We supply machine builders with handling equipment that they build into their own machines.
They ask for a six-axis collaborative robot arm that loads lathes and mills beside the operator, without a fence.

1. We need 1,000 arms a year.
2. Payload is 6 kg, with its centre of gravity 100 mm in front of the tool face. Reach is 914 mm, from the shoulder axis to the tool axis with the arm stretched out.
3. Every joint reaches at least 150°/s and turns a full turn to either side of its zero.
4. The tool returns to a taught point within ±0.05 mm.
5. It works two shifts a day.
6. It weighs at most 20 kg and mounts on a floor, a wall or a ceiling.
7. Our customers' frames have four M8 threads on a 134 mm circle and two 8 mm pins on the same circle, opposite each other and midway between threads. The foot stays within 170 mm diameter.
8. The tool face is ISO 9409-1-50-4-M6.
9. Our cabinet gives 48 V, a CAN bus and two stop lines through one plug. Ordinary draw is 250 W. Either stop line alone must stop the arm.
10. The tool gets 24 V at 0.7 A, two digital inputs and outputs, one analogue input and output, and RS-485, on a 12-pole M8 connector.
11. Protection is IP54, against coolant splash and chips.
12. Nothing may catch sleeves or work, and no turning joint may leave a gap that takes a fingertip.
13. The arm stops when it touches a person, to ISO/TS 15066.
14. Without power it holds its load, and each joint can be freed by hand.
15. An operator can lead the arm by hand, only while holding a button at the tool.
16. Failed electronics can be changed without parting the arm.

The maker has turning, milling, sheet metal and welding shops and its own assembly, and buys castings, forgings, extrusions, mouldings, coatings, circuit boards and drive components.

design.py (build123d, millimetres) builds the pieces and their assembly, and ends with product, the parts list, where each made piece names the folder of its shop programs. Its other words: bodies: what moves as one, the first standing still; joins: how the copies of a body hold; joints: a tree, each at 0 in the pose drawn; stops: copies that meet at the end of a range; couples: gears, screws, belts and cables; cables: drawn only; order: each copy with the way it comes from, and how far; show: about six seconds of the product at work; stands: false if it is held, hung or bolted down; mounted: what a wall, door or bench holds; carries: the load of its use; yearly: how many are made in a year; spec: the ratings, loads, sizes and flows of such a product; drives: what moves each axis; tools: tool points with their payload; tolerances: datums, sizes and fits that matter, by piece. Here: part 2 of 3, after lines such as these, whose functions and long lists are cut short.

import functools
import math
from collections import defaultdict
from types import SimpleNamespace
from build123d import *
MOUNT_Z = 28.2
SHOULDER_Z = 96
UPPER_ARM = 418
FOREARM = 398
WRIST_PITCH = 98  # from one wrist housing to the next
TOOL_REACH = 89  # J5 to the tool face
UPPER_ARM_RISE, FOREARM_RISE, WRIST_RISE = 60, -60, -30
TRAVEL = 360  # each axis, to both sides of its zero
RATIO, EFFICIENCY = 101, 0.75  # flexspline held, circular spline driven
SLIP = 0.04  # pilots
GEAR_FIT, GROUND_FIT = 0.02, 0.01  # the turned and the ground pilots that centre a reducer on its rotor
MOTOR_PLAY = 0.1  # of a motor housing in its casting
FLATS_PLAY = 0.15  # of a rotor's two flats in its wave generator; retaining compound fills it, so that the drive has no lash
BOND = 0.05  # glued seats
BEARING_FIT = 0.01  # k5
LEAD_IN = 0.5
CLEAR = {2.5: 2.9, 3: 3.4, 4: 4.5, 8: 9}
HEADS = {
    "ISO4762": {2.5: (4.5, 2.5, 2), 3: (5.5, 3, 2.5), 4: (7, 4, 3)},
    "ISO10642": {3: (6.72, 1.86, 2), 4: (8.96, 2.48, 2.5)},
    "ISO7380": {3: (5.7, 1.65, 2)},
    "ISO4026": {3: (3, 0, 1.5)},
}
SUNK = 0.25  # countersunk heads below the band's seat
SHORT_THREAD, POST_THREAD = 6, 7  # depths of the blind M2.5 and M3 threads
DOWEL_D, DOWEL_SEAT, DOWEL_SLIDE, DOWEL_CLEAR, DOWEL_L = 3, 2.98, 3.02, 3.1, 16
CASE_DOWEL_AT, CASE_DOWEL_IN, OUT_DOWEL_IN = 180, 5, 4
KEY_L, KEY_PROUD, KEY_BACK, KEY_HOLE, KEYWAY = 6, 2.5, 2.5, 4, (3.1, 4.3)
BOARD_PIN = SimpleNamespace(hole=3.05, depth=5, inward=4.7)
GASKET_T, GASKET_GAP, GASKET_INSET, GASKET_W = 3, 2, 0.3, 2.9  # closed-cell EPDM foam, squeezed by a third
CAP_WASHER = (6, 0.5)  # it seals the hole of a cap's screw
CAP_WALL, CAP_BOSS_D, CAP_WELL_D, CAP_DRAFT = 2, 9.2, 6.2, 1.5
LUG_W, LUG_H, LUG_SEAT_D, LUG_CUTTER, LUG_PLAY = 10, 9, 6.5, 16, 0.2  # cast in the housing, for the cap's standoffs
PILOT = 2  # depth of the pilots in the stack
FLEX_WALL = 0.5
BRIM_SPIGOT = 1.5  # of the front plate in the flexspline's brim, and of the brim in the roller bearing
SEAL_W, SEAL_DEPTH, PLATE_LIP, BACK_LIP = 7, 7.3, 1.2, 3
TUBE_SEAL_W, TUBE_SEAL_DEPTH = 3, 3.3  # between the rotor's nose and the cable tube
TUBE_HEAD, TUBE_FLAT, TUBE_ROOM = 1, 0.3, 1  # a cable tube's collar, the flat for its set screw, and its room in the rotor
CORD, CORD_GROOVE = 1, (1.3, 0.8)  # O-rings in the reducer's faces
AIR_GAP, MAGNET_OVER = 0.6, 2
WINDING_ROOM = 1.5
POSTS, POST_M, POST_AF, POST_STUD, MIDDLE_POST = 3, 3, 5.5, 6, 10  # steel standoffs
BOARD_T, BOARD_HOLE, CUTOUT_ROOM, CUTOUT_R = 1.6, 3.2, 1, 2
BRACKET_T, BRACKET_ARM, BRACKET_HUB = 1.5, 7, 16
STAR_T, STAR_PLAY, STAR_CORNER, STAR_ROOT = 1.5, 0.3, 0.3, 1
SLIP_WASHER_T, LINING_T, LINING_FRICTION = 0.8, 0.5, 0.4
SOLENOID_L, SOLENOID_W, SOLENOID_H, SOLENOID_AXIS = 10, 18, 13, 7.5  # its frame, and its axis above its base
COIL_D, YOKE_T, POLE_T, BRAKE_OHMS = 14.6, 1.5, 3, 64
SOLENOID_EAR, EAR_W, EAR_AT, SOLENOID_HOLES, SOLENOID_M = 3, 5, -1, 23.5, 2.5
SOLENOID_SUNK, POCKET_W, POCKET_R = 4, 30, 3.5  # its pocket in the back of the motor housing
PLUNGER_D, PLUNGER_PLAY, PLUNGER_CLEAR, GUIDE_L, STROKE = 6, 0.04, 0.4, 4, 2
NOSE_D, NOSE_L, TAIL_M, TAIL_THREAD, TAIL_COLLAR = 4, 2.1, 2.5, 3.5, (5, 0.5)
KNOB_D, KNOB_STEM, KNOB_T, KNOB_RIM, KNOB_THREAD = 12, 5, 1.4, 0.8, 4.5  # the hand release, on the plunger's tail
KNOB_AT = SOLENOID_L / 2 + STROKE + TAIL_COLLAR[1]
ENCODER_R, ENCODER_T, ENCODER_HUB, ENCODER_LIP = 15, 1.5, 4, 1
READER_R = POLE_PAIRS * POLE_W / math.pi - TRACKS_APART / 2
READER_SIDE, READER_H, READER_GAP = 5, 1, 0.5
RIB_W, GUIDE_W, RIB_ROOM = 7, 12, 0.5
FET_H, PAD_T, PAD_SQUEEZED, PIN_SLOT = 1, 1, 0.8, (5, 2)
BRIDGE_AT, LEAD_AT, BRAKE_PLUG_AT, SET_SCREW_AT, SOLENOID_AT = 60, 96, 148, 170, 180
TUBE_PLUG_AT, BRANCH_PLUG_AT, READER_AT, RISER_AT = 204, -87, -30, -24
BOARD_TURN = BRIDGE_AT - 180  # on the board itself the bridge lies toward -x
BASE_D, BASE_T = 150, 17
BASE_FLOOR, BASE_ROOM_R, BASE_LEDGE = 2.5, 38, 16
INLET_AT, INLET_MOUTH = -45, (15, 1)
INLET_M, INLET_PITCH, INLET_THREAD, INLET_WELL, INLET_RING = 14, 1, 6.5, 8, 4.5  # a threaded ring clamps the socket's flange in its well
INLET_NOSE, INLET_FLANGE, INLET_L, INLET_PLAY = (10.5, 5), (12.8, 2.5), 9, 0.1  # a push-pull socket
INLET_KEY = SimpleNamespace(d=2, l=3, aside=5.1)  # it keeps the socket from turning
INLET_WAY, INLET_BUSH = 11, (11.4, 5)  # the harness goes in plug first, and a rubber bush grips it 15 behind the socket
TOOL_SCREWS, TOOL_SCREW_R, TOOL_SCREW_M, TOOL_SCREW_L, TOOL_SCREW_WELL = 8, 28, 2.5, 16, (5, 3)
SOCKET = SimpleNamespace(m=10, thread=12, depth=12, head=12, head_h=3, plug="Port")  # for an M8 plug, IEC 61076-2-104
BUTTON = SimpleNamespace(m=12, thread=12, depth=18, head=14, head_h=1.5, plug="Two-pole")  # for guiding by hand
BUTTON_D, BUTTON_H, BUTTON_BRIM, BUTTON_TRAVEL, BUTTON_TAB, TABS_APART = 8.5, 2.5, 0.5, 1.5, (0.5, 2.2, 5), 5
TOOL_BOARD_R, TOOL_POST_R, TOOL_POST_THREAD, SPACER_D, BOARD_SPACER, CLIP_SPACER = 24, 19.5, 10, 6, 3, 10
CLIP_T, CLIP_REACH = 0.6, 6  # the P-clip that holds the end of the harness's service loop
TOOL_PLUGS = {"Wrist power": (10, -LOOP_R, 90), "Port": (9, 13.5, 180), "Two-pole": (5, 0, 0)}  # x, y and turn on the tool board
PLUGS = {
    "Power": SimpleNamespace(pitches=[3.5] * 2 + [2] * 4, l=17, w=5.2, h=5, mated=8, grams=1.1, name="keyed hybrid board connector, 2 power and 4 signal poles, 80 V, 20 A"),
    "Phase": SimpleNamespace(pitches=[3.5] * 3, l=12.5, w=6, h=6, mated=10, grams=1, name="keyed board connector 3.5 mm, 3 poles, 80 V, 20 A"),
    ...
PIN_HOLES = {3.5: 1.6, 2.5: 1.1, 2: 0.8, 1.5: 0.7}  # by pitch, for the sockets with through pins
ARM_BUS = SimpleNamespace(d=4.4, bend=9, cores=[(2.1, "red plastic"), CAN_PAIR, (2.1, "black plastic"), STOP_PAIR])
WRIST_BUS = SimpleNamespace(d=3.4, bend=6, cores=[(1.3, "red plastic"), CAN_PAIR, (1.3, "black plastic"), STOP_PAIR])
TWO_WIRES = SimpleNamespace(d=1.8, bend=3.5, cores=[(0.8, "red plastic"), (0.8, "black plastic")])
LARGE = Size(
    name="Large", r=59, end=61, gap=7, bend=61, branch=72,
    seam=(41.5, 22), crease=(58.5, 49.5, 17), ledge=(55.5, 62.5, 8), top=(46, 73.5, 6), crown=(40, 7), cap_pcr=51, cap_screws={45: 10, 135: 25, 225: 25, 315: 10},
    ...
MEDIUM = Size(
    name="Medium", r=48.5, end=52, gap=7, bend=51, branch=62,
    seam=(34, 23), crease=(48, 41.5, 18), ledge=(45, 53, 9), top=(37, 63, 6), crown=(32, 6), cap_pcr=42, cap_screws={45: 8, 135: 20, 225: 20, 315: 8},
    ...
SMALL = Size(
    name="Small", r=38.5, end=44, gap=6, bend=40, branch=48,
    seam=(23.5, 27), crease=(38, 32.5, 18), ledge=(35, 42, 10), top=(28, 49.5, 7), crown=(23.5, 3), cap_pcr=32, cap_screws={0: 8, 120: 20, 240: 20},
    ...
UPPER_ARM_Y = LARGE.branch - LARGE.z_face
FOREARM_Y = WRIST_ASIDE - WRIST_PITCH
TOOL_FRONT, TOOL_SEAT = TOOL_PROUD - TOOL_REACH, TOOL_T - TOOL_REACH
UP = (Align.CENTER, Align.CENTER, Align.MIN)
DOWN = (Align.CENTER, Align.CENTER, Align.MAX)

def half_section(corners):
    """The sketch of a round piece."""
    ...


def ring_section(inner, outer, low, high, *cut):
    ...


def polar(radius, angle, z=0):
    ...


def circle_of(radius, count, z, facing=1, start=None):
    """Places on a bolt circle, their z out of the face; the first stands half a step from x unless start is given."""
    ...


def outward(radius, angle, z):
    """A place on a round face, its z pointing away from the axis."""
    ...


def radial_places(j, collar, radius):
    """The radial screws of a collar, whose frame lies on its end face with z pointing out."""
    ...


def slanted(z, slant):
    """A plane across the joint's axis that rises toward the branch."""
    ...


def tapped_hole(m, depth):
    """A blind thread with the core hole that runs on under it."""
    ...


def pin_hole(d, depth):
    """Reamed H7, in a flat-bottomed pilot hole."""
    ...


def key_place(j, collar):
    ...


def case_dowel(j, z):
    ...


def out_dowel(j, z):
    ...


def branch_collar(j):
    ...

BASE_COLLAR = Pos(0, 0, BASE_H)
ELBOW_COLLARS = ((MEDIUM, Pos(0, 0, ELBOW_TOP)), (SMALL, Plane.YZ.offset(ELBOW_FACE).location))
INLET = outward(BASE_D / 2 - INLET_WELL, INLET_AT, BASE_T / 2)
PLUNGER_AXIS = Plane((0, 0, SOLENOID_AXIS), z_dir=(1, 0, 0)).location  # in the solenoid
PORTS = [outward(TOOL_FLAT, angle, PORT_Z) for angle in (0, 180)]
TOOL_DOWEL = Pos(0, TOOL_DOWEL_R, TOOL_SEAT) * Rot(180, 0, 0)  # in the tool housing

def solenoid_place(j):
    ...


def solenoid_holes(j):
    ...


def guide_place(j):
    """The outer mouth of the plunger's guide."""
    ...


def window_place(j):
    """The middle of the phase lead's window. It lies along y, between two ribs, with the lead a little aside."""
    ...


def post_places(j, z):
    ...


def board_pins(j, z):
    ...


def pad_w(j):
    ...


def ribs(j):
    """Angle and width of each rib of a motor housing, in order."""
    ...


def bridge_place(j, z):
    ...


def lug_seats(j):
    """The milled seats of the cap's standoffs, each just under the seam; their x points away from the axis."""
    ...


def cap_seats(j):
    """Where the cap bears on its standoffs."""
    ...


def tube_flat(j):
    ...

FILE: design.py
def motor_housing_outline(j):
    bore, pilot, shoulder, top = j.stator_r + BOND / 2, j.pilot_r - MOTOR_PLAY / 2, j.z_stack + j.stack, j.z_seat + j.seat_h
    return [
        (bore, j.z_motor, LEAD_IN), (j.case_r, j.z_motor, 0.3), (j.case_r, j.z_seat, 0.3), (pilot, j.z_seat), (pilot, top), (j.pilot_r - 0.3, top + 1),
        (j.pilot_r - 0.3, j.z_back - 1), (j.rib_out, j.z_back), (j.rib_out, j.z_board, 0.3), (j.rib_in, j.z_board, 0.3), (j.rib_in, j.z_back),
        (j.lip_r, j.z_back, 0.3), (j.lip_r, j.z_lip), (j.ball_r, j.z_lip), (j.ball_r, j.z_wall, LEAD_IN), (j.stator_r - 1, j.z_wall), (j.stator_r - 1, shoulder), (bore, shoulder)]


def make_motor_housing(j):
    with BuildPart() as housing:
        revolve(half_section(motor_housing_outline(j)), Axis.Z)
        with BuildSketch(Plane.XY.offset(j.z_back)):  # the room between the ribs
            Circle(j.pilot_r)
            for angle, width in ribs(j):
                with PolarLocations(0, 1, angle):
                    Rectangle(j.rib_in + GUIDE_L if angle == SOLENOID_AT else j.r, width, align=(Align.MIN, Align.CENTER), mode=Mode.SUBTRACT)
        extrude(amount=j.rib_h, mode=Mode.SUBTRACT)
        with BuildSketch(solenoid_place(j)), Locations((-SOLENOID_L / 2, 0)):  # the solenoid's pocket, open to the rim
            RectangleRounded(j.r, POCKET_W, POCKET_R, align=(Align.MIN, Align.CENTER))
        extrude(amount=SOLENOID_SUNK, mode=Mode.SUBTRACT)
        if j.cooled:
            with Locations(bridge_place(j, j.z_sink)):
                Box(j.bridge_r + 2, pad_w(j) + 2, j.rib_h, align=UP, mode=Mode.SUBTRACT)
                Box(PIN_SLOT[0], pad_w(j) + 2, PIN_SLOT[1], align=DOWN, mode=Mode.SUBTRACT)  # under the pins of the phase socket
        with Locations(guide_place(j)):
            Cylinder(PLUNGER_D / 2, GUIDE_L + 1, align=DOWN, mode=Mode.SUBTRACT)
        with Locations(circle_of(j.case_pcr, j.case[0], j.z_seat)):
            Hole(CLEAR[j.case[1]] / 2)
        with Locations(case_dowel(j, j.z_seat)):
            Hole(DOWEL_CLEAR / 2)
        with Locations(post_places(j, j.z_board)):
            add(tapped_hole(POST_M, POST_THREAD), mode=Mode.SUBTRACT)
        with Locations(board_pins(j, j.z_board)):
            add(pin_hole(DOWEL_SEAT, BOARD_PIN.depth), mode=Mode.SUBTRACT)
        with Locations(solenoid_holes(j)):
            add(tapped_hole(SOLENOID_M, SHORT_THREAD), mode=Mode.SUBTRACT)
        with BuildSketch(window_place(j)):
            SlotOverall(j.window.l, j.window.w, rotation=90)
        extrude(amount=-j.back_t, mode=Mode.SUBTRACT)
    return housing.part


def release_knob_outline(j):
    under = j.knob_l - KNOB_T
    return [(0, 0), (KNOB_STEM / 2, 0, 0.2), (KNOB_STEM / 2, under), (KNOB_D / 2, under), (KNOB_D / 2, under + KNOB_RIM), (KNOB_STEM / 2, j.knob_l), (0, j.knob_l)]


def make_release_knob(j):
    """With the cap off, its head stands free beyond the board's rim; two fingers pull it to free the joint without power."""
    with BuildPart() as knob:
        revolve(half_section(release_knob_outline(j)), Axis.Z)
        add(Rot(180, 0, 0) * tapped_hole(TAIL_M, KNOB_THREAD), mode=Mode.SUBTRACT)
    return knob.part


def rotor_shaft_outline(j):
    nose, seat, free, drum, bore = j.shaft_r - GROUND_FIT / 2, j.shaft_r + BEARING_FIT / 2, j.shaft_r - SLIP / 2, j.drum_r - BOND / 2, j.tube_r + TUBE_ROOM
    front, track, collar, seal = j.z_front + j.ball_w, j.z_seal - SEAL_DEPTH - 1, j.z_magnets + 1.5, j.z_nose + TUBE_SEAL_DEPTH
    return [
        (j.tube_seal_r, j.z_nose, 0.3), (nose, j.z_nose, LEAD_IN), (nose, track - 1), (seat, track), (seat, front), (j.shoulder_r, front),
        (j.shoulder_r, j.z_stack - MAGNET_OVER), (drum, j.z_stack - MAGNET_OVER, LEAD_IN), (drum, j.z_magnets), (j.drum_r + 1.5, j.z_magnets),
        (j.drum_r + 1.5, collar, 0.3), (j.shoulder_r, collar), (j.shoulder_r, j.z_rear), (seat, j.z_rear), (seat, j.z_lip), (free, j.z_lip + 1),
        (free, j.z_tail, 0.3), (j.bush_r, j.z_tail, 0.3), (j.bush_r, j.z_tail - j.bush_l), (bore, j.z_tail - j.bush_l), (bore, seal), (j.tube_seal_r, seal)]


def clip_grooves(j):
    """DIN 471, for the wave generator and for the brake."""
    return (j.z_clip, j.z_cam), (j.z_lock - j.z_cam + j.z_clip, j.z_lock)


def make_rotor_shaft(j):
    with BuildPart() as shaft:
        revolve(half_section(rotor_shaft_outline(j)), Axis.Z)
        for low, high in clip_grooves(j):
            revolve(ring_section(j.clip.groove / 2, j.shaft_r + 1, low, high), Axis.Z, mode=Mode.SUBTRACT)
        for across, z, side in ((j.cam_flats - FLATS_PLAY, j.z_cam + j.cam_w, Align.MAX), (j.flats, j.z_slip, Align.MIN)):  # flats for the wave generator and the slip washers
            with Locations((0, 0, z)), PolarLocations(across / 2, 2):
                Box(j.shaft_r, 2 * j.shaft_r, 2 * j.shaft_r, align=(Align.MIN, Align.CENTER, side), mode=Mode.SUBTRACT)
        if j.drum_holes:
            with PolarLocations(j.drum_holes[1], j.drum_holes[0], 180 / j.drum_holes[0]):
                Hole(j.drum_holes[2] / 2)
    return shaft.part


# ---- Flat pieces


def brake_star_sketch(j):
    """So few teeth that at full speed the plunger has 3.5 ms between two, enough for its whole stroke."""
    rim = j.lining[1] + 0.3
    with BuildSketch() as star:
        Circle(rim)
        with PolarLocations(j.star_r, j.star_teeth, 180 / j.star_teeth):
            Rectangle(j.star_r, j.tooth_w)
        Circle(j.star_r, mode=Mode.INTERSECT)
        for radius, round_off in ((rim, STAR_ROOT), (j.star_r, STAR_CORNER)):
            fillet(star.vertices().filter_by(lambda v: abs(math.hypot(v.X, v.Y) - radius) < 0.01), round_off)
        Circle(j.shaft_r + STAR_PLAY / 2, mode=Mode.SUBTRACT)
    return star.sketch


def slip_washer_sketch(j):
    with BuildSketch() as washer:
        Circle(j.disc.od / 2 + 0.3)
        with BuildSketch(mode=Mode.SUBTRACT):
            Circle(j.shaft_r + STAR_PLAY / 2)
            Rectangle(j.flats + STAR_PLAY, 3 * j.shaft_r, mode=Mode.INTERSECT)
    return washer.sketch


def make_slip_washer(j):
    with BuildPart() as washer:
        extrude(slip_washer_sketch(j), SLIP_WASHER_T)
    return washer.part


def make_brake_star(j):
    with BuildPart() as star:
        extrude(brake_star_sketch(j), STAR_T)
    return star.part


def cable_bracket_sketch(j):
    """Three arms with an eye on the axis, and a tab with a second eye where the harness goes down to the branch."""
    post, riser = polar(j.post_r, 0), polar(j.riser_r, RISER_AT)
    with BuildSketch() as bracket:
        Circle(BRACKET_HUB / 2)
        with PolarLocations(j.post_r / 2, POSTS):
            SlotCenterToCenter(j.post_r, BRACKET_ARM)
        fillet(bracket.vertices().filter_by(lambda v: math.hypot(v.X, v.Y) < j.post_r / 2), 2)
        SlotCenterPoint((post + riser) / 2, riser, BRACKET_ARM)
        with Locations(riser):
            Circle(j.riser_grommet.od / 2 + 0.5)
        for grommet, radius, angle, mouth in ((j.grommet, 0, 0, 180), (j.riser_grommet, j.riser_r, RISER_AT, -90)):
            with Locations(Rot(0, 0, angle) * Pos(radius, 0, 0) * Rot(0, 0, mouth)):
                Circle(grommet.hole / 2, mode=Mode.SUBTRACT)
                Rectangle(grommet.od + 2, grommet.hole / 2, align=(Align.MIN, Align.CENTER), mode=Mode.SUBTRACT)  # the cores go in sideways, with their plug on
        with PolarLocations(j.post_r, POSTS):
            Circle(CLEAR[POST_M] / 2, mode=Mode.SUBTRACT)
    return bracket.sketch


def make_cable_bracket(j):
    with BuildPart() as bracket:
        extrude(cable_bracket_sketch(j), BRACKET_T)
    return bracket.part


def pin_row(kind):
    """Place along the socket, and pitch, of each of its poles."""
    pitches = PLUGS[kind].pitches
    return [(sum(pitches[:k]) + (pitch - sum(pitches)) / 2, pitch) for k, pitch in enumerate(pitches)]


def drive_board_sketch(j):
    """With cut-outs that pass the housing's lugs, the phase lead and the harness."""
    lugs = [(j.rib_out, angle, LUG_W) for angle in j.cap_screws]
    leads = [(radius - d / 2 - CUTOUT_ROOM, angle, d) for radius, angle, d in ((j.lead_r, LEAD_AT, j.phases.d), (j.riser_r, RISER_AT, j.riser_grommet.loom.d))]
    with BuildSketch() as board:
        Circle(j.board_r)
        Circle(j.tube_r + 1, mode=Mode.SUBTRACT)
        for radius, angle, width in lugs + leads:
            with PolarLocations(radius, 1, angle - BOARD_TURN):
                RectangleRounded(j.board_r, width + 2 * CUTOUT_ROOM, CUTOUT_R, align=(Align.MIN, Align.CENTER), mode=Mode.SUBTRACT)
        for places, d in ((post_places(j, 0), BOARD_HOLE), (board_pins(j, 0), BOARD_PIN.hole)):
            with Locations([Rot(0, 0, -BOARD_TURN) * place for place in places]):
                Circle(d / 2, mode=Mode.SUBTRACT)
    return board.sketch


def make_drive_board(j):
    with BuildPart() as board:
        extrude(drive_board_sketch(j), BOARD_T)
        for kind, radius, angle in ((j.bus_plug, j.plug_r, TUBE_PLUG_AT), (j.bus_plug, j.plug_r, BRANCH_PLUG_AT), (j.motor_plug, j.bridge_r, BRIDGE_AT)):
            for along, pitch in pin_row(kind):
                with PolarLocations(radius, 1, angle - BOARD_TURN), Locations((0, along)):
                    Hole(PIN_HOLES[pitch] / 2)
    return board.part


def tool_board_sketch():
    with BuildSketch() as board:
        Circle(TOOL_BOARD_R)
        with PolarLocations(TOOL_POST_R, 2, 90):
            Circle(BOARD_HOLE / 2, mode=Mode.SUBTRACT)
    return board.sketch


def make_tool_board():
    with BuildPart() as board:
        extrude(tool_board_sketch(), BOARD_T)
    return board.part


# ---- Bought: reducer and motor


def spline_cord_r(j):
    """Middle radius of the O-rings on the circular spline's two faces."""
    return round(j.teeth_r + 1.3)


def brim_cord_r(j):
    """Middle radius of the O-rings on the two faces of the flexspline's brim."""
    return j.rollers_r + 2


def outer_ring_bore(j):
    return j.rollers_r + 0.1


def cord_groove(radius, low):
    return ring_section(radius - CORD_GROOVE[0] / 2, radius + CORD_GROOVE[0] / 2, low, low + CORD_GROOVE[1])


def make_circular_spline(j):
    with BuildPart() as spline:
        revolve(ring_section(j.teeth_r + 0.1, j.spline_r - SLIP / 2, 0, j.spline_w, 0.3), Axis.Z)
        for low in (0, j.spline_w - CORD_GROOVE[1]):
            revolve(cord_groove(spline_cord_r(j), low), Axis.Z, mode=Mode.SUBTRACT)
        with Locations(circle_of(j.out_pcr, j.out[0], j.spline_w)):
            Hole(CLEAR[j.out[1]] / 2)
        with Locations(out_dowel(j, j.spline_w)):
            Hole(DOWEL_CLEAR / 2)
    return spline.part


def make_flexspline(j):
    """Hat type: the brim's back lies on z = 0, its spigot centres the roller bearing, and the thin sleeve reaches into the circular spline."""
    mouth, front, sleeve, spigot = j.z_out + 0.5 - j.z_plate, -j.plate_t, j.teeth_r - FLEX_WALL, outer_ring_bore(j) - GROUND_FIT / 2
    with BuildPart() as flex:
        revolve(half_section([(sleeve, mouth), (j.teeth_r, mouth), (j.teeth_r, front), (j.case_r, front), (j.case_r, 0), (j.brim_r, 0, 0.3), (j.brim_r, front + FLEX_WALL), (sleeve, front + FLEX_WALL)]), Axis.Z)
        revolve(half_section([(j.brim_r, front - BRIM_SPIGOT), (spigot, front - BRIM_SPIGOT, 0.3), (spigot, front), (j.brim_r, front)]), Axis.Z)
        revolve(cord_groove(brim_cord_r(j), -CORD_GROOVE[1]), Axis.Z, mode=Mode.SUBTRACT)
        with Locations(circle_of(j.case_pcr, j.case[0], 0)):
            Hole(CLEAR[j.case[1]] / 2)
        with Locations(case_dowel(j, 0)):
            Hole(DOWEL_CLEAR / 2)
    return flex.part


def make_wave_generator(j):
    """The cam with its thin ball bearing; its hub stands on z = 0."""
    low, high, rim, hub = j.z_nose - j.z_cam, j.z_rollers - j.z_cam, j.teeth_r - FLEX_WALL - 0.05, j.shaft_r + 4.5
    with BuildPart() as cam:
        revolve(half_section([(0, 0), (hub, 0), (hub, low), (rim, low, 0.3), (rim, high, 0.3), (hub, high), (hub, j.cam_w), (0, j.cam_w)]), Axis.Z)
        for z in (low, high - 1):
            revolve(ring_section(rim - 3, rim - 1, z, z + 1), Axis.Z, mode=Mode.SUBTRACT)  # between the bearing's rings
        with BuildSketch():
            Circle(j.shaft_r)
            Rectangle(j.cam_flats, 3 * j.shaft_r, mode=Mode.INTERSECT)
        extrude(amount=j.cam_w, mode=Mode.SUBTRACT)
    return cam.part


def raceway(radius, z, depth=2):
    return [(radius, z - depth), (radius + depth, z), (radius, z + depth)]


def make_roller_bearing_inner(j):
    """Its recess centres the circular spline."""
    bore, recess, top = j.teeth_r + 0.5, j.spline_r - (SLIP - GROUND_FIT) / 2, j.z_brim - BRIM_SPIGOT - 0.5 - j.z_rollers
    with BuildPart() as ring:
        revolve(half_section([(bore, 0), (recess, 0), (recess, -PILOT, 0.3), (j.rollers_r, -PILOT), *raceway(j.rollers_r, j.rollers_w / 2 + 0.5), (j.rollers_r, top), (bore, top)]), Axis.Z)
        with Locations(circle_of(j.out_pcr, j.out[0], 0, -1)):
            Cylinder(j.out[1] / 2, 2.25 * j.out[1], align=DOWN, mode=Mode.SUBTRACT)
        with Locations(out_dowel(j, 0)):
            Cylinder(DOWEL_CLEAR / 2, 2.25 * j.out[1], align=UP, mode=Mode.SUBTRACT)
    return ring.part


def make_roller_bearing_outer(j):
    bore = outer_ring_bore(j)
    with BuildPart() as ring:
        revolve(half_section([(j.case_r, 0, 0.3), (bore, 0), *raceway(bore, j.rollers_w / 2 - 0.5), (bore, j.rollers_w), (j.case_r, j.rollers_w, 0.3)]), Axis.Z)
        revolve(cord_groove(brim_cord_r(j), j.rollers_w - CORD_GROOVE[1]), Axis.Z, mode=Mode.SUBTRACT)
        with Locations(circle_of(j.case_pcr, j.case[0], j.rollers_w)):
            Hole(CLEAR[j.case[1]] / 2)
        with Locations(case_dowel(j, j.rollers_w)):
            Hole(DOWEL_CLEAR / 2, CASE_DOWEL_IN)
    return ring.part


def make_stator(j):
    with BuildPart() as stack:
        revolve(ring_section(j.gap_r, j.stator_r, 0, j.stack, 0.3), Axis.Z)
        with PolarLocations(j.gap_r, 18, 10):
            Box(2.4, 1.2, j.stack, align=UP, mode=Mode.SUBTRACT)  # slot mouths
    return stack.part


def make_windings(j):
    inner, outer = j.gap_r + 1.3, j.stator_r - j.rim
    with BuildPart() as windings:
        for z, way in ((0, -1), (j.stack, 1)):
            end = z + way * j.winding
            revolve(half_section([(inner, z), (outer, z), (outer, end, 0.7), (inner, end, 0.7)]), Axis.Z)
    return windings.part


def make_magnet_ring(j):
    outer = j.gap_r - AIR_GAP
    with BuildPart() as ring:
        revolve(ring_section(j.drum_r, outer, -MAGNET_OVER, j.stack + MAGNET_OVER, 0.3), Axis.Z)
        with PolarLocations(outer, 20, 9):
            Box(outer - j.drum_r, 0.5, 3 * j.stack, mode=Mode.SUBTRACT)  # between the magnets
    return ring.part


# ---- Bought: bearings, seals, brake, encoders


def make_ball_bearing_inner(j):
    rim = j.ball_split - 0.1
    with BuildPart() as ring:
        revolve(half_section([(j.shaft_r, 0, 0.3), (rim, 0), *raceway(rim, j.ball_w / 2, 0.5), (rim, j.ball_w), (j.shaft_r, j.ball_w, 0.3)]), Axis.Z)
    return ring.part


def make_ball_bearing_outer(j):
    """With its balls, and its two shields set back from the faces."""
    bore, wide = j.ball_split - 0.05, j.ball_w
    shields = [(j.lip_r, 0), (j.lip_r, 0.3), (bore, 0.3), *raceway(bore, wide / 2, 0.5), (bore, wide - 0.3), (j.lip_r, wide - 0.3), (j.lip_r, wide)]
    with BuildPart() as ring:
        revolve(half_section([(j.ball_r, 0, 0.3), *shields, (j.ball_r, wide, 0.3)]), Axis.Z)
    return ring.part


def make_shaft_seal(j):
    room = j.seal_r - j.shaft_r
    case = [(0.93, 0), (1, 0.1), (1, 0.9), (0.93, 1), (0.76, 1), (0.72, 0.95), (0.72, 0.28)]
    lip = [(0.3, 0.28), (0.25, 0.42), (0.3, 0.56), (0.4, 0.66), (0.36, 0.88), (0.23, 0.95), (0, 0.72), (0.2, 0.28), (0.22, 0)]
    with BuildPart() as seal:
        revolve(half_section([(j.shaft_r + a * room, b * SEAL_W) for a, b in case] + [(j.shaft_r + a * SEAL_W, b * SEAL_W) for a, b in lip]), Axis.Z)
    return seal.part


def make_tube_seal(j):
    """It turns with the rotor; its back lies on z = 0, and its lip points into the grease."""
    room = j.tube_seal_r - j.tube_r
    section = [(0.3, 0), (0.9, 0), (1, 0.1), (1, 1), (0.75, 1), (0.75, 0.3), (0.5, 0.3), (0.2, 0.9), (-0.04, 0.8), (0.25, 0.25)]
    with BuildPart() as seal:
        revolve(half_section([(j.tube_r + a * room, b * TUBE_SEAL_W) for a, b in section]), Axis.Z)
    return seal.part


def make_friction_lining(j):
    with BuildPart() as lining:
        revolve(ring_section(*j.lining, 0, LINING_T), Axis.Z)
    return lining.part


def make_wave_washer(j):
    swing = (j.wave.high - j.wave.t) / 2
    edges = [Edge.make_spline([polar(d / 2, a, swing + swing * math.cos(math.radians(3 * a))) for a in range(0, 360, 10)], periodic=True) for d in (j.wave.bore, j.wave.od)]
    with BuildPart() as washer:
        extrude(Face.make_surface_from_curves(*edges), amount=j.wave.t, dir=(0, 0, 1))
    return washer.part


def make_disc_spring(j):
    """At its working height: its rim presses the slip washer, and its bore the circlip."""
    inner, outer, high = j.disc.bore / 2, j.disc.od / 2, j.disc.high
    with BuildPart() as spring:
        revolve(half_section([(inner, high - j.disc_t), (outer - 0.3, 0), (outer, 0), (outer, j.disc_t), (inner + 0.3, high), (inner, high)]), Axis.Z)
    return spring.part


def make_circlip(j):
    c = j.clip
    inner, across = c.groove / 2, (c.gap + c.wide) / 2
    with BuildPart() as clip:
        with BuildSketch():
            with Locations((0, 0.2 * c.back)):
                Circle(inner + 0.8 * c.back)
            with Locations((-across, -0.6 * inner), (across, -0.6 * inner)):
                Rectangle(c.wide, inner + c.lug, align=(Align.CENTER, Align.MAX))
            Circle(inner + c.lug, mode=Mode.INTERSECT)
            Circle(inner, mode=Mode.SUBTRACT)
            Rectangle(c.gap, inner + 2 * c.lug, align=(Align.CENTER, Align.MAX), mode=Mode.SUBTRACT)
            down = math.sqrt((inner + c.lug - c.hole) ** 2 - across**2)
            with Locations((-across, -down), (across, -down)):
                Circle(c.hole / 2, mode=Mode.SUBTRACT)
        extrude(amount=c.t)
    return clip.part


def make_tail_bush(j):
    with BuildPart() as bush:
        revolve(ring_section(j.tube_r, j.bush_r, 0, j.bush_l, 0.2), Axis.Z)
    return bush.part


def make_o_ring(radius):
    with BuildPart() as ring:
        Torus(radius, CORD / 2)
    return ring.part


def make_brake_solenoid():
    """Its base lies on z = 0 and its plunger comes out toward -x."""
    with BuildPart() as solenoid:
        Box(SOLENOID_L, SOLENOID_W, SOLENOID_H, align=UP)
        with BuildSketch(), Locations((EAR_AT, 0)):
            SlotCenterToCenter(SOLENOID_HOLES, EAR_W, rotation=90)
            with GridLocations(0, SOLENOID_HOLES, 1, 2):
                Circle(CLEAR[SOLENOID_M] / 2, mode=Mode.SUBTRACT)
        extrude(amount=SOLENOID_EAR)
        with Locations(PLUNGER_AXIS):
            Cylinder(COIL_D / 2, SOLENOID_L - 2 * YOKE_T)
            Cylinder(TAIL_M / 2 + 0.1, SOLENOID_L, mode=Mode.SUBTRACT)
            with Locations((0, 0, SOLENOID_L / 2 - POLE_T)):
                Cylinder(PLUNGER_D / 2 + 0.1, SOLENOID_L, align=DOWN, mode=Mode.SUBTRACT)
    return solenoid.part


def make_brake_plunger():
    """Drawn pulled in against the pole, with the brake released. When the spring throws it out, the collar on its tail stops it."""
    body, tip, back = (PLUNGER_D - PLUNGER_PLAY) / 2, PLUNGER_CLEAR - RIB_ROOM - GUIDE_L - SOLENOID_L / 2, SOLENOID_L / 2 - POLE_T
    tail, collar, stop, end = TAIL_M / 2, TAIL_COLLAR[0] / 2, KNOB_AT - TAIL_COLLAR[1], KNOB_AT + TAIL_THREAD
    with BuildPart() as plunger:
        revolve(PLUNGER_AXIS * half_section([
            (0, tip), (NOSE_D / 2, tip, 0.2), (NOSE_D / 2, tip + NOSE_L), (body, tip + NOSE_L, 0.2), (body, back), (tail, back),
            (tail, stop), (collar, stop), (collar, KNOB_AT), (tail, KNOB_AT), (tail, end, 0.2), (0, end)]), PLUNGER_AXIS.z_axis)
    return plunger.part


def make_motor_encoder_ring(j):
    """It bears on the end of the rotor shaft at z = 0, and its magnetised face looks at the board."""
    hub, bore = j.z_lock + 0.2 - j.z_tail, j.tube_r + 0.5
    with BuildPart() as ring:
        revolve(half_section([(j.shaft_r, 0), (j.shaft_r, hub, 0.3), (j.shaft_r + 1.5, hub), (j.shaft_r + 1.5, 0), (ENCODER_R, 0), (ENCODER_R, ENCODER_T), (bore, ENCODER_T), (bore, 0)]), Axis.Z)
    return ring.part


def set_screw_place(j):
    """The top of the joint encoder ring's set screw, M3 x 4, which bears on the tube's flat."""
    return outward(tube_flat(j) + 4, 0, ENCODER_T + 1.8)


def make_joint_encoder_ring(j):
    """Its lip bears on the end of the cable tube, and so sets the reader's gap."""
    hub, seat, bore = j.tube_r + 3.5, ENCODER_T + ENCODER_HUB, j.tube_r - j.tube_wall
    with BuildPart() as ring:
        revolve(half_section([(j.tube_r, 0, 0.3), (ENCODER_R, 0), (ENCODER_R, ENCODER_T), (hub, ENCODER_T), (hub, seat + ENCODER_LIP), (bore, seat + ENCODER_LIP, LEAD_IN), (bore, seat), (j.tube_r, seat)]), Axis.Z)
        with Locations(set_screw_place(j)):
            Cylinder(1.5, 5, align=DOWN, mode=Mode.SUBTRACT)
    return ring.part


def make_power_transistor(j):
    with BuildPart() as transistor:
        Box(j.fet.l, j.fet.w, FET_H, align=DOWN)
    return transistor.part


def make_gap_pad(j):
    """Drawn unsqueezed, into the three transistors that it cools."""
    with BuildPart() as pad:
        Box(j.fet.l, pad_w(j), PAD_T, align=UP)
    return pad.part


def make_encoder_reader():
    with BuildPart() as reader:
        Box(READER_SIDE, READER_SIDE, READER_H, align=UP)
    return reader.part


# ---- Bought: connectors and fasteners


def plug_nose(p, play):
    """The plug's outline inside its socket, with one corner cut off as the key."""
    with BuildSketch(Plane.XY.offset(1)) as nose:
        Rectangle(p.w - 1.2 + play, p.l - 1.2 + play)
        chamfer(nose.vertices().sort_by(Axis((0, 0, 0), (1, 1, 0)))[-1], p.w / 4)
    return nose.sketch


def make_socket(p):
    with BuildPart() as socket:
        Box(p.w, p.l, p.h, align=UP)
        extrude(plug_nose(p, 0.1), p.h, mode=Mode.SUBTRACT)
    return socket.part


def make_plug(p):
    with BuildPart() as plug:
        extrude(plug_nose(p, 0), p.h - 1)
        with Locations((0, 0, p.h)):
            Box(p.w, p.l, p.mated - p.h, align=UP)
    return plug.part


def make_base_socket():
    """It is pushed straight in with its harness on, until its flange lies on the floor of the well, at z = 0."""
    barrel, flange, nose, face = (INLET_WAY - INLET_PLAY) / 2, INLET_FLANGE[0] / 2, INLET_NOSE[0] / 2, INLET_FLANGE[1] + INLET_NOSE[1]
    with BuildPart() as socket:
        revolve(half_section([(0, -INLET_L), (barrel, -INLET_L, LEAD_IN), (barrel, 0), (flange, 0), (flange, INLET_FLANGE[1]), (nose, INLET_FLANGE[1]), (nose, face, 0.3), (0, face)]), Axis.Z)
        with Locations((0, INLET_KEY.aside)):
            Cylinder(INLET_KEY.d / 2, INLET_KEY.l, align=DOWN)
        revolve(ring_section(3.3, 4.5, face - INLET_L, face), Axis.Z, mode=Mode.SUBTRACT)
        with Locations((0, 0, face)):
            with PolarLocations(1.6, 2):
                Hole(0.8, 7)
            with GridLocations(1.4, 4.2, 2, 2):
                Hole(0.3, 7)
    return socket.part


def make_socket_ring():
    with BuildPart() as ring:
        revolve(ring_section((INLET_NOSE[0] + INLET_PLAY) / 2, INLET_M / 2, 0, INLET_RING, 0.2), Axis.Z)
        with Locations((0, 0, INLET_RING)):
            Box(INLET_M + 1, 1.5, 1.2, align=DOWN, mode=Mode.SUBTRACT)  # for the face spanner
    return ring.part


def make_tool_socket():
    with BuildPart() as socket:
        with BuildSketch():
            RegularPolygon(SOCKET.head / 2, 6, major_radius=False)
        extrude(amount=SOCKET.head_h)
        revolve(half_section([(0, -SOCKET.depth), (SOCKET.m / 2, -SOCKET.depth, LEAD_IN), (SOCKET.m / 2, 0), (0, 0)]), Axis.Z)
        revolve(ring_section(2.7, 4, SOCKET.head_h - 7, SOCKET.head_h), Axis.Z, mode=Mode.SUBTRACT)  # the plug's M8 screw goes in here
        for radius, count in ((1.9, 9), (0.7, 3)):
            with Locations((0, 0, SOCKET.head_h)), PolarLocations(radius, count):
                Hole(0.25, 6)
    return socket.part


def button_section(play=0, travel=0):
    """The button with the brim that keeps it in, or the room that it moves in."""
    top, cap, brim = BUTTON.head_h, BUTTON_D / 2 + play, BUTTON_D / 2 + BUTTON_BRIM + play
    foot, ledge = top - BUTTON_H - travel, top - BUTTON_H + BUTTON_BRIM
    return half_section([(0, foot), (brim, foot), (brim, ledge), (cap, ledge), (cap, top), (0, top)])


def make_guide_switch():
    b, barrel, head = BUTTON, BUTTON.m / 2, BUTTON.head / 2
    with BuildPart() as switch:
        body = [(0, -b.depth), (barrel - 1, -b.depth, LEAD_IN), (barrel - 1, -b.thread), (barrel, -b.thread, LEAD_IN), (barrel, 0)]
        revolve(half_section([*body, (head, 0), (head, b.head_h, LEAD_IN), (0, b.head_h)]), Axis.Z)
        revolve(button_section(0.1, BUTTON_TRAVEL), Axis.Z, mode=Mode.SUBTRACT)
        with Locations((0, 0, -b.depth)), GridLocations(TABS_APART, 0, 2, 1):
            Box(*BUTTON_TAB, align=DOWN)
    return switch.part


def make_guide_button():
    with BuildPart() as button:
        revolve(button_section(), Axis.Z)
    return button.part

def make_grommet(g):
    """Slit, and drawn stretched round the harness, which it grips so that no twist reaches the plug."""
    with BuildPart() as grommet:
        revolve(ring_section(g.loom.d / 2, g.od / 2, -g.lip, BRACKET_T + g.lip, 0.6), Axis.Z)
        revolve(ring_section(g.hole / 2, g.od, 0, BRACKET_T), Axis.Z, mode=Mode.SUBTRACT)
    return grommet.part


def make_inlet_bush():
    """Slit, and drawn unsqueezed."""
    with BuildPart() as bush:
        revolve(ring_section(ARM_BUS.d / 2, INLET_BUSH[0] / 2, 0, INLET_BUSH[1], 0.6), Axis.Z)
    return bush.part


def make_cable_clip():
    """Its screw stands on the origin, and the harness runs along x."""
    with BuildPart() as clip:
        with BuildSketch():
            Circle(SPACER_D / 2)
            Rectangle(SPACER_D, CLIP_REACH, align=(Align.CENTER, Align.MIN))
            Circle(BOARD_HOLE / 2, mode=Mode.SUBTRACT)
        extrude(amount=2 * CLIP_T)
        with Locations(Plane((0, CLIP_REACH, CLIP_T + WRIST_BUS.d / 2), z_dir=(1, 0, 0))):
            Cylinder(WRIST_BUS.d / 2 + CLIP_T, SPACER_D)
            Cylinder(WRIST_BUS.d / 2, SPACER_D, mode=Mode.SUBTRACT)
    return clip.part


def make_standoff(length):
    with BuildPart() as standoff:
        with BuildSketch():
            RegularPolygon(POST_AF / 2, 6, major_radius=False, rotation=30)
        extrude(amount=length)
        Cylinder(POST_M / 2, POST_STUD, align=DOWN)
        with Locations((0, 0, length)):
            Cylinder(POST_M / 2, POST_STUD, align=DOWN, mode=Mode.SUBTRACT)
    return standoff.part


def make_dowel(length):
    with BuildPart() as dowel:
        Cylinder(DOWEL_D / 2, length, align=UP)
        chamfer(dowel.edges().filter_by(GeomType.CIRCLE), 0.3)
    return dowel.part


def make_sealing_washer():
    with BuildPart() as washer:
        revolve(ring_section(POST_M / 2 + 0.02, CAP_WASHER[0] / 2, 0, CAP_WASHER[1]), Axis.Z)
    return washer.part


def make_spacer(length):
    with BuildPart() as spacer:
        revolve(ring_section(BOARD_HOLE / 2, SPACER_D / 2, 0, length), Axis.Z)
    return spacer.part


def make_screw(standard, m, length):
    d, high, key = HEADS[standard][m]
    head = {
        "ISO4762": [(m / 2, 0), (d / 2, 0), (d / 2, high, m / 10), (0, high)],
        "ISO10642": [(m / 2, -high), (d / 2, 0), (0, 0)],
        "ISO7380": [(m / 2, 0), (d / 2, 0), (d / 2, 0.15 * high), (0.4 * d, 0.65 * high), (0.22 * d, high), (0, high)],
        "ISO4026": [(m / 2, 0), (0, 0)],
    }[standard]
    with BuildPart() as screw:
        revolve(half_section([(0, -length), (m / 2, -length, m / 10), *head]), Axis.Z)
        with BuildSketch(Plane.XY.offset(head[-1][1])):
            RegularPolygon(key / 2, 6, major_radius=False)
        extrude(amount=-0.6 * key, mode=Mode.SUBTRACT)
    return screw.part


# ---- Where every copy lies, what it moves with, what holds it and when it goes in

PLACES, BODIES, PIECES = defaultdict(list), defaultdict(list, base=[]), {}
JOINS, JOINTS, COUPLES, DRIVES, STOPS, CABLES = [], [], [], [], [], []
SCREW_NAMES = {"ISO4762": "Cap screw", "ISO10642": "Countersunk screw", "ISO7380": "Button screw", "ISO4026": "Set screw"}


def put(piece, place, body):
    PLACES[piece].append(place)
    BODIES[body].append(f"{piece}-{len(PLACES[piece])}")
    return BODIES[body][-1]


def screws(standard, m, length, places, body):
    piece = f"{SCREW_NAMES[standard]} M{m}x{length}"
    PIECES[piece] = {"bought": f"{standard} M{m}x{length}"}
    return [put(piece, place, body) for place in places]


def dowel(length, place, body, holder):
    """It is pressed into the holder."""
    piece = f"Dowel {DOWEL_D}x{length}"
    PIECES[piece] = {"bought": f"ISO2338 {DOWEL_D}x{length}"}
    JOINS.append([put(piece, place, body), holder, "press"])
    return JOINS[-1][0]


def point(frame, *at):
    return [round(v, 4) for v in (frame * Pos(Vector(*at))).position]


def way(frame, *along):
    return [round(v, 7) for v in (frame * Pos(Vector(*along))).position - frame.position]


def step(copies, frame, side, travel=30):
    """They come along the frame's z, from that side."""
    return {"put": [copies] if isinstance(copies, str) else list(copies), "from": way(frame, 0, 0, side), "travel": travel}


def group(name, first, *steps):
    return {"group": name, "steps": [{"put": [first]}, *steps]}


def connector(kind, place, body, board):
    """A socket soldered to the board, and its plug. That belongs to a finished lead, which is threaded plug first."""
    pair = [put(f"{kind} socket", place, body), put(f"{kind} plug", place, body)]
    JOINS.append([pair[0], board, "solder"])
    return pair


def bus_socket(j, angle):
    return Rot(0, 0, angle) * Pos(j.plug_r, 0, j.z_parts)


def side_socket(kind, place):
    """A side-entry socket that lies on a board, with its mouth along the place's x."""
    return place * Pos(0, 0, PLUGS[kind].w / 2) * Rot(0, 90, 0)


def brake_plug_r(j):
    return j.board_r - TWO_WIRES.bend - PLUGS["Two-pole"].mated


def tool_socket(kind):
    x, y, turn = TOOL_PLUGS[kind]
    place = Pos(x, y, BOARD_T) * Rot(0, 0, turn)
    return place if kind == SMALL.bus_plug else side_socket(kind, place)


def run(body, frame, corners, radius):
    """A cable's points and directions along straight legs that are joined by bends of that radius."""
    corners = [Vector(c) for c in corners]
    legs = [(b - a).normalized() for a, b in zip(corners, corners[1:])]
    marks = [(corners[0], legs[0])]
    for corner, before, after in zip(corners[1:], legs, legs[1:]):
        half = math.radians(before.get_angle(after)) / 2
        middle = corner + (after - before).normalized() * radius * (1 / math.cos(half) - 1)
        marks += [(corner - before * radius * math.tan(half), before), (middle, (before + after).normalized()), (corner + after * radius * math.tan(half), after)]
    marks.append((corners[-1], legs[-1]))
    marks = [mark for mark, after in zip(marks, marks[1:] + [None]) if after is None or (after[0] - mark[0]).length > 1]
    return [[body, point(frame, at), way(frame, along)] for at, along in marks]


def backward(marks):
    return [[body, at, [-v for v in along]] for body, at, along in reversed(marks)]


def cable(loom, *runs):
    """The cores of a loom, side by side along one way."""
    marks = [mark for marks in runs for mark in marks]
    ways = [Vector(along) for *_, along in marks]
    for k, (d, finish) in enumerate(loom.cores):
        aside, through = Plane((0, 0, 0), z_dir=ways[0]).from_local_coords(polar((loom.d - d) / 2, 360 * k / len(loom.cores))), []
        for (body, at, along), before, after in zip(marks, [ways[0], *ways], ways):
            aside -= (before + after) * aside.dot(after) / (1 + before.dot(after))
            through.append([body, point(Pos(aside), at), along])
        CABLES.append({"d": d, "finish": finish, "through": through})


def key_spigot(j, collar, body, holder):
    """The step that presses a dowel into a spigot."""
    place = key_place(j, collar) * Pos(0, 0, KEY_PROUD - KEY_L)
    return step(dowel(KEY_L, place, body, holder), place, 1)


def close_collar(j, collar, body):
    """The steps that fasten a spigot in its collar: the radial screws, and the band over their heads."""
    places = radial_places(j, collar, j.band_r - SUNK)
    steps = [step(screw, place, 1, j.radial[2] + 2) for screw, place in zip(screws("ISO10642", *j.radial[1:], places, body), places)]
    band = put(f"{j.name} screw band", collar * Pos(0, 0, -j.band_w), body)
    return [*steps, {"put": [band], "in_place": "opened"}]  # a closed ring: it is stretched on beside its seat before the spigot goes in, and now slid over the heads


def build_joint(name, j, frame, collar, case, out, angle, speed, case_moves=False, flange_piece=None):
    """One joint. frame places its housing on the body "case"; collar is the face on the body "out" that its output flange bears on."""
    size, kit, rotor, brake, slip = j.name, j.kit, f"{name} rotor", f"{name} brake", f"{name} star"
    turned = collar * Pos(0, 0, -j.z_face)

    def at(z):
        return frame * Pos(0, 0, z)

    def spun(z):
        return frame * Rot(0, 0, SOLENOID_AT) * Pos(0, 0, z)

    # housing and motor
    housing = put(f"{size} housing", frame, case)
    cap_posts = [put(f"Standoff M3x{length}", frame * seat, case) for seat, length in zip(lug_seats(j), j.cap_screws.values())]
    motor_housing = put(f"{size} motor housing", frame, case)
    sleeve = put(f"{kit} lead sleeve", frame * window_place(j), case)
    stator = [put(f"{size} stator", at(j.z_stack), case), put(f"{size} windings", at(j.z_stack), case)]
    shaft = put(f"{size} rotor shaft", spun(0), rotor)
    magnets = put(f"{size} magnet ring", spun(j.z_stack), rotor)
    bush = put(f"{kit} tail bush", spun(j.z_tail - j.bush_l), rotor)
    tube_seal = put(f"{kit} tube seal", spun(j.z_nose + TUBE_SEAL_DEPTH) * Rot(180, 0, 0), rotor)
    front, rear = ([put(f"{kit} ball bearing inner", at(z), rotor), put(f"{kit} ball bearing outer", at(z), case)] for z in (j.z_front, j.z_rear))
    washers = [put(f"{kit} wave washer", at(j.z_wave + k * j.wave.t), case) for k in reversed(range(j.wave.count))]
    plate = put(f"{size} front plate", frame, case)
    seal = put(f"{kit} shaft seal", at(j.z_seal) * Rot(180, 0, 0), case)
    # reducer and output
    cam = put(f"{size} wave generator", spun(j.z_cam), rotor)
    clip = put(f"{kit} circlip", spun(j.z_cam - j.clip.t), rotor)
    brim_cords = [put(f"{size} brim O-ring", at(z - CORD_GROOVE[1] / 2), case) for z in (j.z_plate, j.z_brim)]
    flex = put(f"{size} flexspline", at(j.z_plate), case)
    rollers = [put(f"{size} roller bearing outer", at(j.z_case), case), put(f"{size} roller bearing inner", turned * Pos(0, 0, j.z_rollers), out)]
    case_screws = screws("ISO4762", *j.case[1:], [frame * place for place in circle_of(j.case_pcr, j.case[0], j.z_case, -1)], case)
    spline = put(f"{size} circular spline", turned * Pos(0, 0, j.z_out), out)
    spline_cords = [put(f"{size} spline O-ring", turned * Pos(0, 0, z), out) for z in (j.z_rollers - CORD_GROOVE[1] / 2, j.z_out + CORD_GROOVE[1] / 2)]
    flange = put(flange_piece or f"{size} output flange", turned, out)
    tube = put(f"{size} cable tube", frame * Rot(0, 0, SET_SCREW_AT), out)
    gap_ring = put(f"{size} gap ring", collar, out)
    out_screws = screws("ISO4762", *j.out[1:], [turned * place for place in circle_of(j.out_pcr, j.out[0], j.z_web, -1)], out)
    case_pin = dowel(DOWEL_L, frame * case_dowel(j, j.z_seat + CASE_DOWEL_IN - DOWEL_L), case, housing)
    out_pin = dowel(DOWEL_L, turned * out_dowel(j, j.z_out - OUT_DOWEL_IN), out, flange)
    # brake, encoders and board
    star = put(f"{kit} brake star", spun(j.z_star), slip)
    under, over = (put(f"{kit} slip washer", spun(z), rotor) for z in (j.z_slip, j.z_disc - SLIP_WASHER_T))
    linings = [put(f"{kit} friction lining", spun(z), rotor) for z in (j.z_star - LINING_T, j.z_star + STAR_T)]
    slip_seat = [under, linings[0], star, linings[1], over, put(f"{size} disc spring", spun(j.z_disc), rotor), put(f"{kit} circlip", spun(j.z_lock - j.clip.t), rotor)]
    motor_ring = put(f"{kit} motor encoder ring", spun(j.z_tail), rotor)
    coil = frame * solenoid_place(j)
    solenoid = [put("Brake solenoid", coil, case), put("Brake plunger", coil, brake)]
    knob = put(f"{size} release knob", coil * PLUNGER_AXIS * Pos(0, 0, KNOB_AT), brake)
    solenoid_screws = screws("ISO4762", SOLENOID_M, 8, [frame * place * Pos(0, 0, SOLENOID_EAR) for place in solenoid_holes(j)], case)
    pins = [dowel(KEY_L, frame * place, case, motor_housing) for place in board_pins(j, j.z_parts - KEY_L)]
    board = put(f"{size} drive board", at(j.z_board) * Rot(0, 0, BOARD_TURN), case)
    readers = [put("Encoder reader", frame * Rot(0, 0, READER_AT) * Pos(READER_R, 0, z), case) for z in (j.z_board - READER_H, j.z_parts)]
    sides = (j.fet.aside, -j.fet.aside) if j.cooled else ()
    fets = [put(f"{size} power transistor", frame * bridge_place(j, j.z_board) * Pos(side, row * j.fet.row, 0), case) for side in sides for row in (-1, 0, 1)]
    pads = [put(f"{size} gap pad", frame * bridge_place(j, j.z_sink) * Pos(side, 0, 0), case) for side in sides]
    brake_socket = frame * side_socket("Two-pole", Rot(0, 0, BRAKE_PLUG_AT) * Pos(brake_plug_r(j), 0, j.z_parts))
    sockets, (*bus_plugs, motor_plug, brake_plug) = zip(
        *(connector(j.bus_plug, frame * bus_socket(j, turn), case, board) for turn in (TUBE_PLUG_AT, BRANCH_PLUG_AT)),
        connector(j.motor_plug, frame * bridge_place(j, j.z_parts), case, board), connector("Two-pole", brake_socket, case, board))
    posts = [put(f"Standoff M3x{MIDDLE_POST}", frame * place, case) for place in post_places(j, j.z_parts)]
    ring_at = at(j.z_ring) * Rot(0, 0, SET_SCREW_AT)
    joint_ring = put(f"{kit} joint encoder ring", ring_at, out)
    set_screw = screws("ISO4026", 3, 4, [ring_at * set_screw_place(j)], out)
    bracket = put(f"{size} cable bracket", at(j.z_bracket), case)
    grommets = [put(j.grommet.name, at(j.z_bracket), case), put(j.riser_grommet.name, frame * Pos(polar(j.riser_r, RISER_AT, j.z_bracket)), case)]
    bracket_screws = screws("ISO7380", POST_M, 6, [frame * place for place in post_places(j, j.z_bracket + BRACKET_T)], case)
    # cap: it stands on the housing's lugs, so that no knock on it reaches the encoders
    cap = put(f"{size} cap", frame, case)
    gasket = put(f"{size} cap gasket", frame * slanted(j.seam[0] - GASKET_T / 2 / math.cos(math.radians(j.seam[1])), j.seam[1]).offset(-GASKET_T / 2).location, case)
    wells = [frame * seat * Pos(0, 0, CAP_WALL) for seat in cap_seats(j)]
    cap_washers = [put("Sealing washer", place, case) for place in wells]
    cap_screws = screws("ISO7380", POST_M, 6, [place * Pos(0, 0, CAP_WASHER[1]) for place in wells], case)

    JOINS.extend([
        [stator[0], motor_housing, "glue"], [magnets, shaft, "glue"], [motor_ring, shaft, "glue"], [gasket, cap, "glue"], [linings[0], under, "glue"], [linings[1], over, "glue"],
        [front[0], shaft, "press"], [rear[0], shaft, "press"], [bush, shaft, "press"], [seal, plate, "press"], [tube_seal, shaft, "press"], [tube, flange, "glue"], [sleeve, motor_housing, "press"],
        *([chip, board, "solder"] for chip in readers + fets), *([pad, motor_housing, "glue"] for pad in pads)])

    axis = {"at": point(frame, 0, 0, j.z_rollers + j.rollers_w / 2), "axis": way(frame, 0, 0, 1)}
    on, moves = (out, case) if case_moves else (case, out)
    JOINTS.extend([
        {"name": name, "type": "hinge", "on": on, "moves": moves, **axis, "range": [-TRAVEL - angle, TRAVEL - angle]},
        {"name": rotor, "type": "hinge", "on": case, "moves": rotor, **axis},
        {"name": slip, "type": "hinge", "on": rotor, "moves": slip, **axis, "at": point(frame, 0, 0, j.z_star + STAR_T / 2), "holds_by": [linings[1], star]},
        {"name": brake, "type": "slide", "on": case, "moves": brake, "at": point(coil, 0, 0, SOLENOID_AXIS),
         "axis": way(coil, -1, 0, 0), "range": [0, STROKE], "holds_by": solenoid}])  # the coil holds the plunger in, and the unit's spring holds it out
    STOPS.extend({"joint": brake, "at": end, "between": solenoid} for end in (0, STROKE))
    COUPLES.append({"follows": rotor, "drive": name, "ratio": -RATIO if case_moves else RATIO, "between": [cam, spline], "unit": True})
    DRIVES.append({"joint": name, "by": [stator[0], magnets], "rated": j.rated, "peak": j.peak, "speed": speed, "brake": True})

    # the three phases arch over into their plug, and the brake's two wires come round the board's rim
    lead, phase_plug = polar(j.lead_r, LEAD_AT), polar(j.bridge_r, BRIDGE_AT, j.z_parts + PLUGS[j.motor_plug].mated)
    rise = Vector(0, 0, j.phases.bend + 1.5)
    cable(j.phases, run(case, frame, [lead + (0, 0, j.z_wall - WINDING_ROOM), lead + (0, 0, phase_plug.Z) + rise, phase_plug + rise, phase_plug], j.phases.bend))
    ends = (solenoid_place(j) * Pos(3, -SOLENOID_W / 2, SOLENOID_H - 3)).position, (frame.inverse() * brake_socket * Pos(0, 0, PLUGS["Two-pole"].mated)).position
    cable(TWO_WIRES, run(case, frame, [ends[0], *(polar(j.board_r + 1.5, BRAKE_PLUG_AT, end.Z) for end in ends), ends[1]], TWO_WIRES.bend))

    def over_bracket(plug_at, grommet, eye):
        """The corners from a bus plug up, and down through an eye of the bracket."""
        plug, arch = polar(j.plug_r, plug_at), j.z_bracket + BRACKET_T + grommet.lip + grommet.loom.bend
        return [plug + (0, 0, j.z_parts + PLUGS[j.bus_plug].mated), plug + (0, 0, arch), eye + (0, 0, arch), eye + (0, 0, j.z_parts)]

    # down the cable tube in a loose wave, which is the slack that a full turn takes up
    loom, third = j.grommet.loom, (j.z_parts - j.z_out) / 3
    sway = j.tube_r - j.tube_wall - loom.d / 2 - 0.5
    wave = ((case, sway, j.z_parts - third), (out, -sway, j.z_out + third), (out, 0, j.z_out))
    through_tube = [*run(case, frame, over_bracket(TUBE_PLUG_AT, j.grommet, Vector()), loom.bend), *([body, point(frame, x, 0, z), way(frame, 0, 0, -1)] for body, x, z in wave)]
    # down beside the motor and out along the branch
    bend, riser = j.riser_grommet.loom.bend, over_bracket(BRANCH_PLUG_AT, j.riser_grommet, polar(j.riser_r, RISER_AT))
    through_branch = run(case, frame, [*riser, polar(j.pilot_r + 5, 0.8 * RISER_AT, j.z_back), (j.r, 0, 0), (j.r + bend, 0, 0)], bend)

    far = 3 * j.r
    bench = [
        group(rotor, shaft, step(magnets, frame, -1, far), step(front, frame, -1, far), step(rear, frame, 1, far), step(bush, frame, 1), step(tube_seal, frame, -1)),
        group(f"{name} plate", plate, step(seal, frame, -1)),
        group(f"{name} motor", motor_housing, step(pins, frame, 1), step(stator, frame, -1, far), step(sleeve, frame, 1),
              *(step(copies, frame, -1, far) for copies in (f"@{rotor}", *washers, f"@{name} plate"))),
        group(f"{name} output", flange, *(step(copies, frame, 1, far) for copies in (out_pin, gap_ring)), *([] if flange_piece else [key_spigot(j, collar, out, flange)])),
        group(f"{name} board", board, step([readers[0], *fets], frame, -1), step(readers[1], frame, 1), step(sockets, frame, 1)),
        group(brake, knob, step(solenoid, frame * guide_place(j), -1)),
        group(f"{name} bracket", bracket, step(grommets, frame, 1)),
        group(f"{name} cap", cap, step(gasket, frame, -1, far)),
        group(name, housing, step(cap_posts, frame, 1, j.r),
              *(step(copies, frame, -1, far) for copies in (case_pin, f"@{name} motor", brim_cords[0], flex, brim_cords[1], rollers, case_screws)),
              *(step(copies, frame, -1, far) for copies in (cam, clip, spline_cords[0], spline, spline_cords[1], f"@{name} output", out_screws, tube)),
              *(step(copies, frame, 1, far) for copies in (*slip_seat, motor_ring)),
              step(f"@{brake}", frame * guide_place(j), 1, j.r),
              *(step(copies, frame, 1, far) for copies in (solenoid_screws, *pads, f"@{name} board", posts, joint_ring)),
              step(set_screw, ring_at * set_screw_place(j), 1, j.r), step(motor_plug, frame, 1), step(brake_plug, brake_socket, 1),
              *(step(copies, frame, 1, far) for copies in (f"@{name} bracket", bracket_screws)))]
    closing = [step(bus_plugs, frame, 1), step(f"@{name} cap", frame, 1, j.r), step(cap_washers, frame, 1), step(cap_screws, frame, 1)]
    return SimpleNamespace(bench=bench, closing=closing, through_tube=through_tube, through_branch=through_branch)


def heading(rise):
    return Vector(math.cos(math.radians(rise)), 0, math.sin(math.radians(rise)))


def frame_at(origin, x, z):
    return Plane(origin, x_dir=x, z_dir=z).location


BACK = Vector(0, 1, 0)
UPPER_WAY, FORE_WAY, WRIST_WAY, TOOL_WAY = (heading(rise) for rise in (UPPER_ARM_RISE, FOREARM_RISE, WRIST_RISE, WRIST_RISE - 90))
AT_BASE = Pos(0, 0, MOUNT_Z)
AT_J1 = frame_at((0, 0, MOUNT_Z + SHOULDER_Z), BACK, (0, 0, 1))
AT_J2 = frame_at(AT_J1.position + BACK * UPPER_ARM_Y, UPPER_WAY, BACK)
AT_J3 = frame_at(AT_J2.position + UPPER_WAY * UPPER_ARM, -UPPER_WAY, BACK)
AT_UPPER_ARM = frame_at(AT_J2.position, BACK, UPPER_WAY)
AT_ELBOW = frame_at(AT_J3.position + BACK * (FOREARM_Y - UPPER_ARM_Y), FORE_WAY, BACK)
AT_FOREARM = frame_at(AT_ELBOW.position, BACK, FORE_WAY)
AT_J4 = frame_at(AT_ELBOW.position + FORE_WAY * FOREARM, -FORE_WAY, -BACK)
AT_J5 = frame_at(AT_J4.position + BACK * WRIST_PITCH, -BACK, -WRIST_WAY)
AT_J6 = frame_at(AT_J5.position + WRIST_WAY * WRIST_PITCH, -WRIST_WAY, -TOOL_WAY)
AT_TOOL = AT_J6 * Pos(0, 0, -TOOL_REACH) * Rot(180, 0, 0)
AT_TOOL_BOARD = AT_J6 * Pos(0, 0, TOOL_SEAT + BOARD_SPACER)
C0 = AT_BASE * BASE_COLLAR
C1, C2, C3, C4, C5, C6 = (frame * branch_collar(j) for frame, j in zip((AT_J1, AT_J2, AT_J3, AT_J4, AT_J5, AT_J6), (LARGE, LARGE, MEDIUM, SMALL, SMALL, SMALL)))
ELBOW_IN, ELBOW_OUT = (AT_ELBOW * collar for _, collar in ELBOW_COLLARS)

base = put("Base", AT_BASE, "base")
inlet = put("Base socket", AT_BASE * INLET, "base")
inlet_ring = put("Socket ring", AT_BASE * INLET * Pos(0, 0, INLET_FLANGE[1]), "base")
inlet_bush = put("Inlet bush", AT_BASE * outward(BASE_ROOM_R, INLET_AT, BASE_T / 2), "base")
JOINS.append([inlet_bush, base, "press"])
upper_arm = put("Upper arm", AT_UPPER_ARM, "upper arm")
elbow = put("Elbow", AT_ELBOW, "forearm")
forearm = put("Forearm", AT_FOREARM, "forearm")

# Each joint can make its whole travel, but the controller stops it before one limb meets another, and J3 at 150 degrees to either side
J1 = build_joint("J1", LARGE, AT_J1, C0, "shoulder", "base", angle=0, speed=150, case_moves=True)
J2 = build_joint("J2", LARGE, AT_J2, C1, "upper arm", "shoulder", angle=-UPPER_ARM_RISE, speed=150, case_moves=True)
J3 = build_joint("J3", MEDIUM, AT_J3, ELBOW_IN, "upper arm", "forearm", angle=UPPER_ARM_RISE - FOREARM_RISE, speed=190)
J4 = build_joint("J4", SMALL, AT_J4, C5, "forearm", "wrist 1", angle=WRIST_RISE - FOREARM_RISE + 90, speed=260)
J5 = build_joint("J5", SMALL, AT_J5, C6, "wrist 1", "wrist 2", angle=90, speed=260)
J6 = build_joint("J6", SMALL, AT_J6, AT_J6 * Pos(0, 0, SMALL.z_face), "wrist 2", "tool", angle=0, speed=260, flange_piece="Tool housing")

tool_flange = put("Tool flange", AT_TOOL, "tool")
tool_screws = screws("ISO4762", TOOL_SCREW_M, TOOL_SCREW_L, [AT_TOOL * place for place in circle_of(TOOL_SCREW_R, TOOL_SCREWS, -TOOL_SCREW_WELL[1])], "tool")
tool_cord = put("Tool O-ring", AT_J6 * Pos(0, 0, TOOL_SEAT + CORD_GROOVE[0] - CORD / 2), "tool")
tool_board = put("Tool board", AT_TOOL_BOARD, "tool")
tool_pin = dowel(KEY_L, AT_J6 * TOOL_DOWEL * Pos(0, 0, KEY_PROUD - KEY_L), "tool", "Tool housing-1")
tool_spacers = [put("Spacer", AT_TOOL_BOARD * place, "tool") for place in circle_of(TOOL_POST_R, 2, -BOARD_SPACER)]
plain_post, clip_post = (AT_TOOL_BOARD * place for place in circle_of(TOOL_POST_R, 2, BOARD_T))
cable_clip = [put("Long spacer", clip_post, "tool"), put("Cable clip", clip_post * Pos(0, 0, CLIP_SPACER), "tool")]
tool_board_screws = [*screws("ISO4762", POST_M, 10, [plain_post], "tool"), *screws("ISO4762", POST_M, 25, [clip_post * Pos(0, 0, CLIP_SPACER + 2 * CLIP_T)], "tool")]
tool_plugs = [connector(kind, AT_TOOL_BOARD * tool_socket(kind), "tool", tool_board) for kind in TOOL_PLUGS]
ports = [put(piece, AT_J6 * place, "tool") for piece, place in zip(("Tool socket", "Guide switch"), PORTS)]
AT_PORT, AT_BUTTON = (AT_J6 * place for place in PORTS)
guide = [ports[1], put("Guide button", AT_BUTTON, "guide button")]
JOINTS.append({"name": "guide button", "type": "slide", "on": "tool", "moves": "guide button", "at": point(AT_BUTTON, 0, 0, BUTTON.head_h),
               "axis": way(AT_BUTTON, 0, 0, -1), "range": [0, BUTTON_TRAVEL], "holds_by": guide})  # the switch's spring holds it out
STOPS.extend({"joint": "guide button", "at": end, "between": guide} for end in (0, BUTTON_TRAVEL))
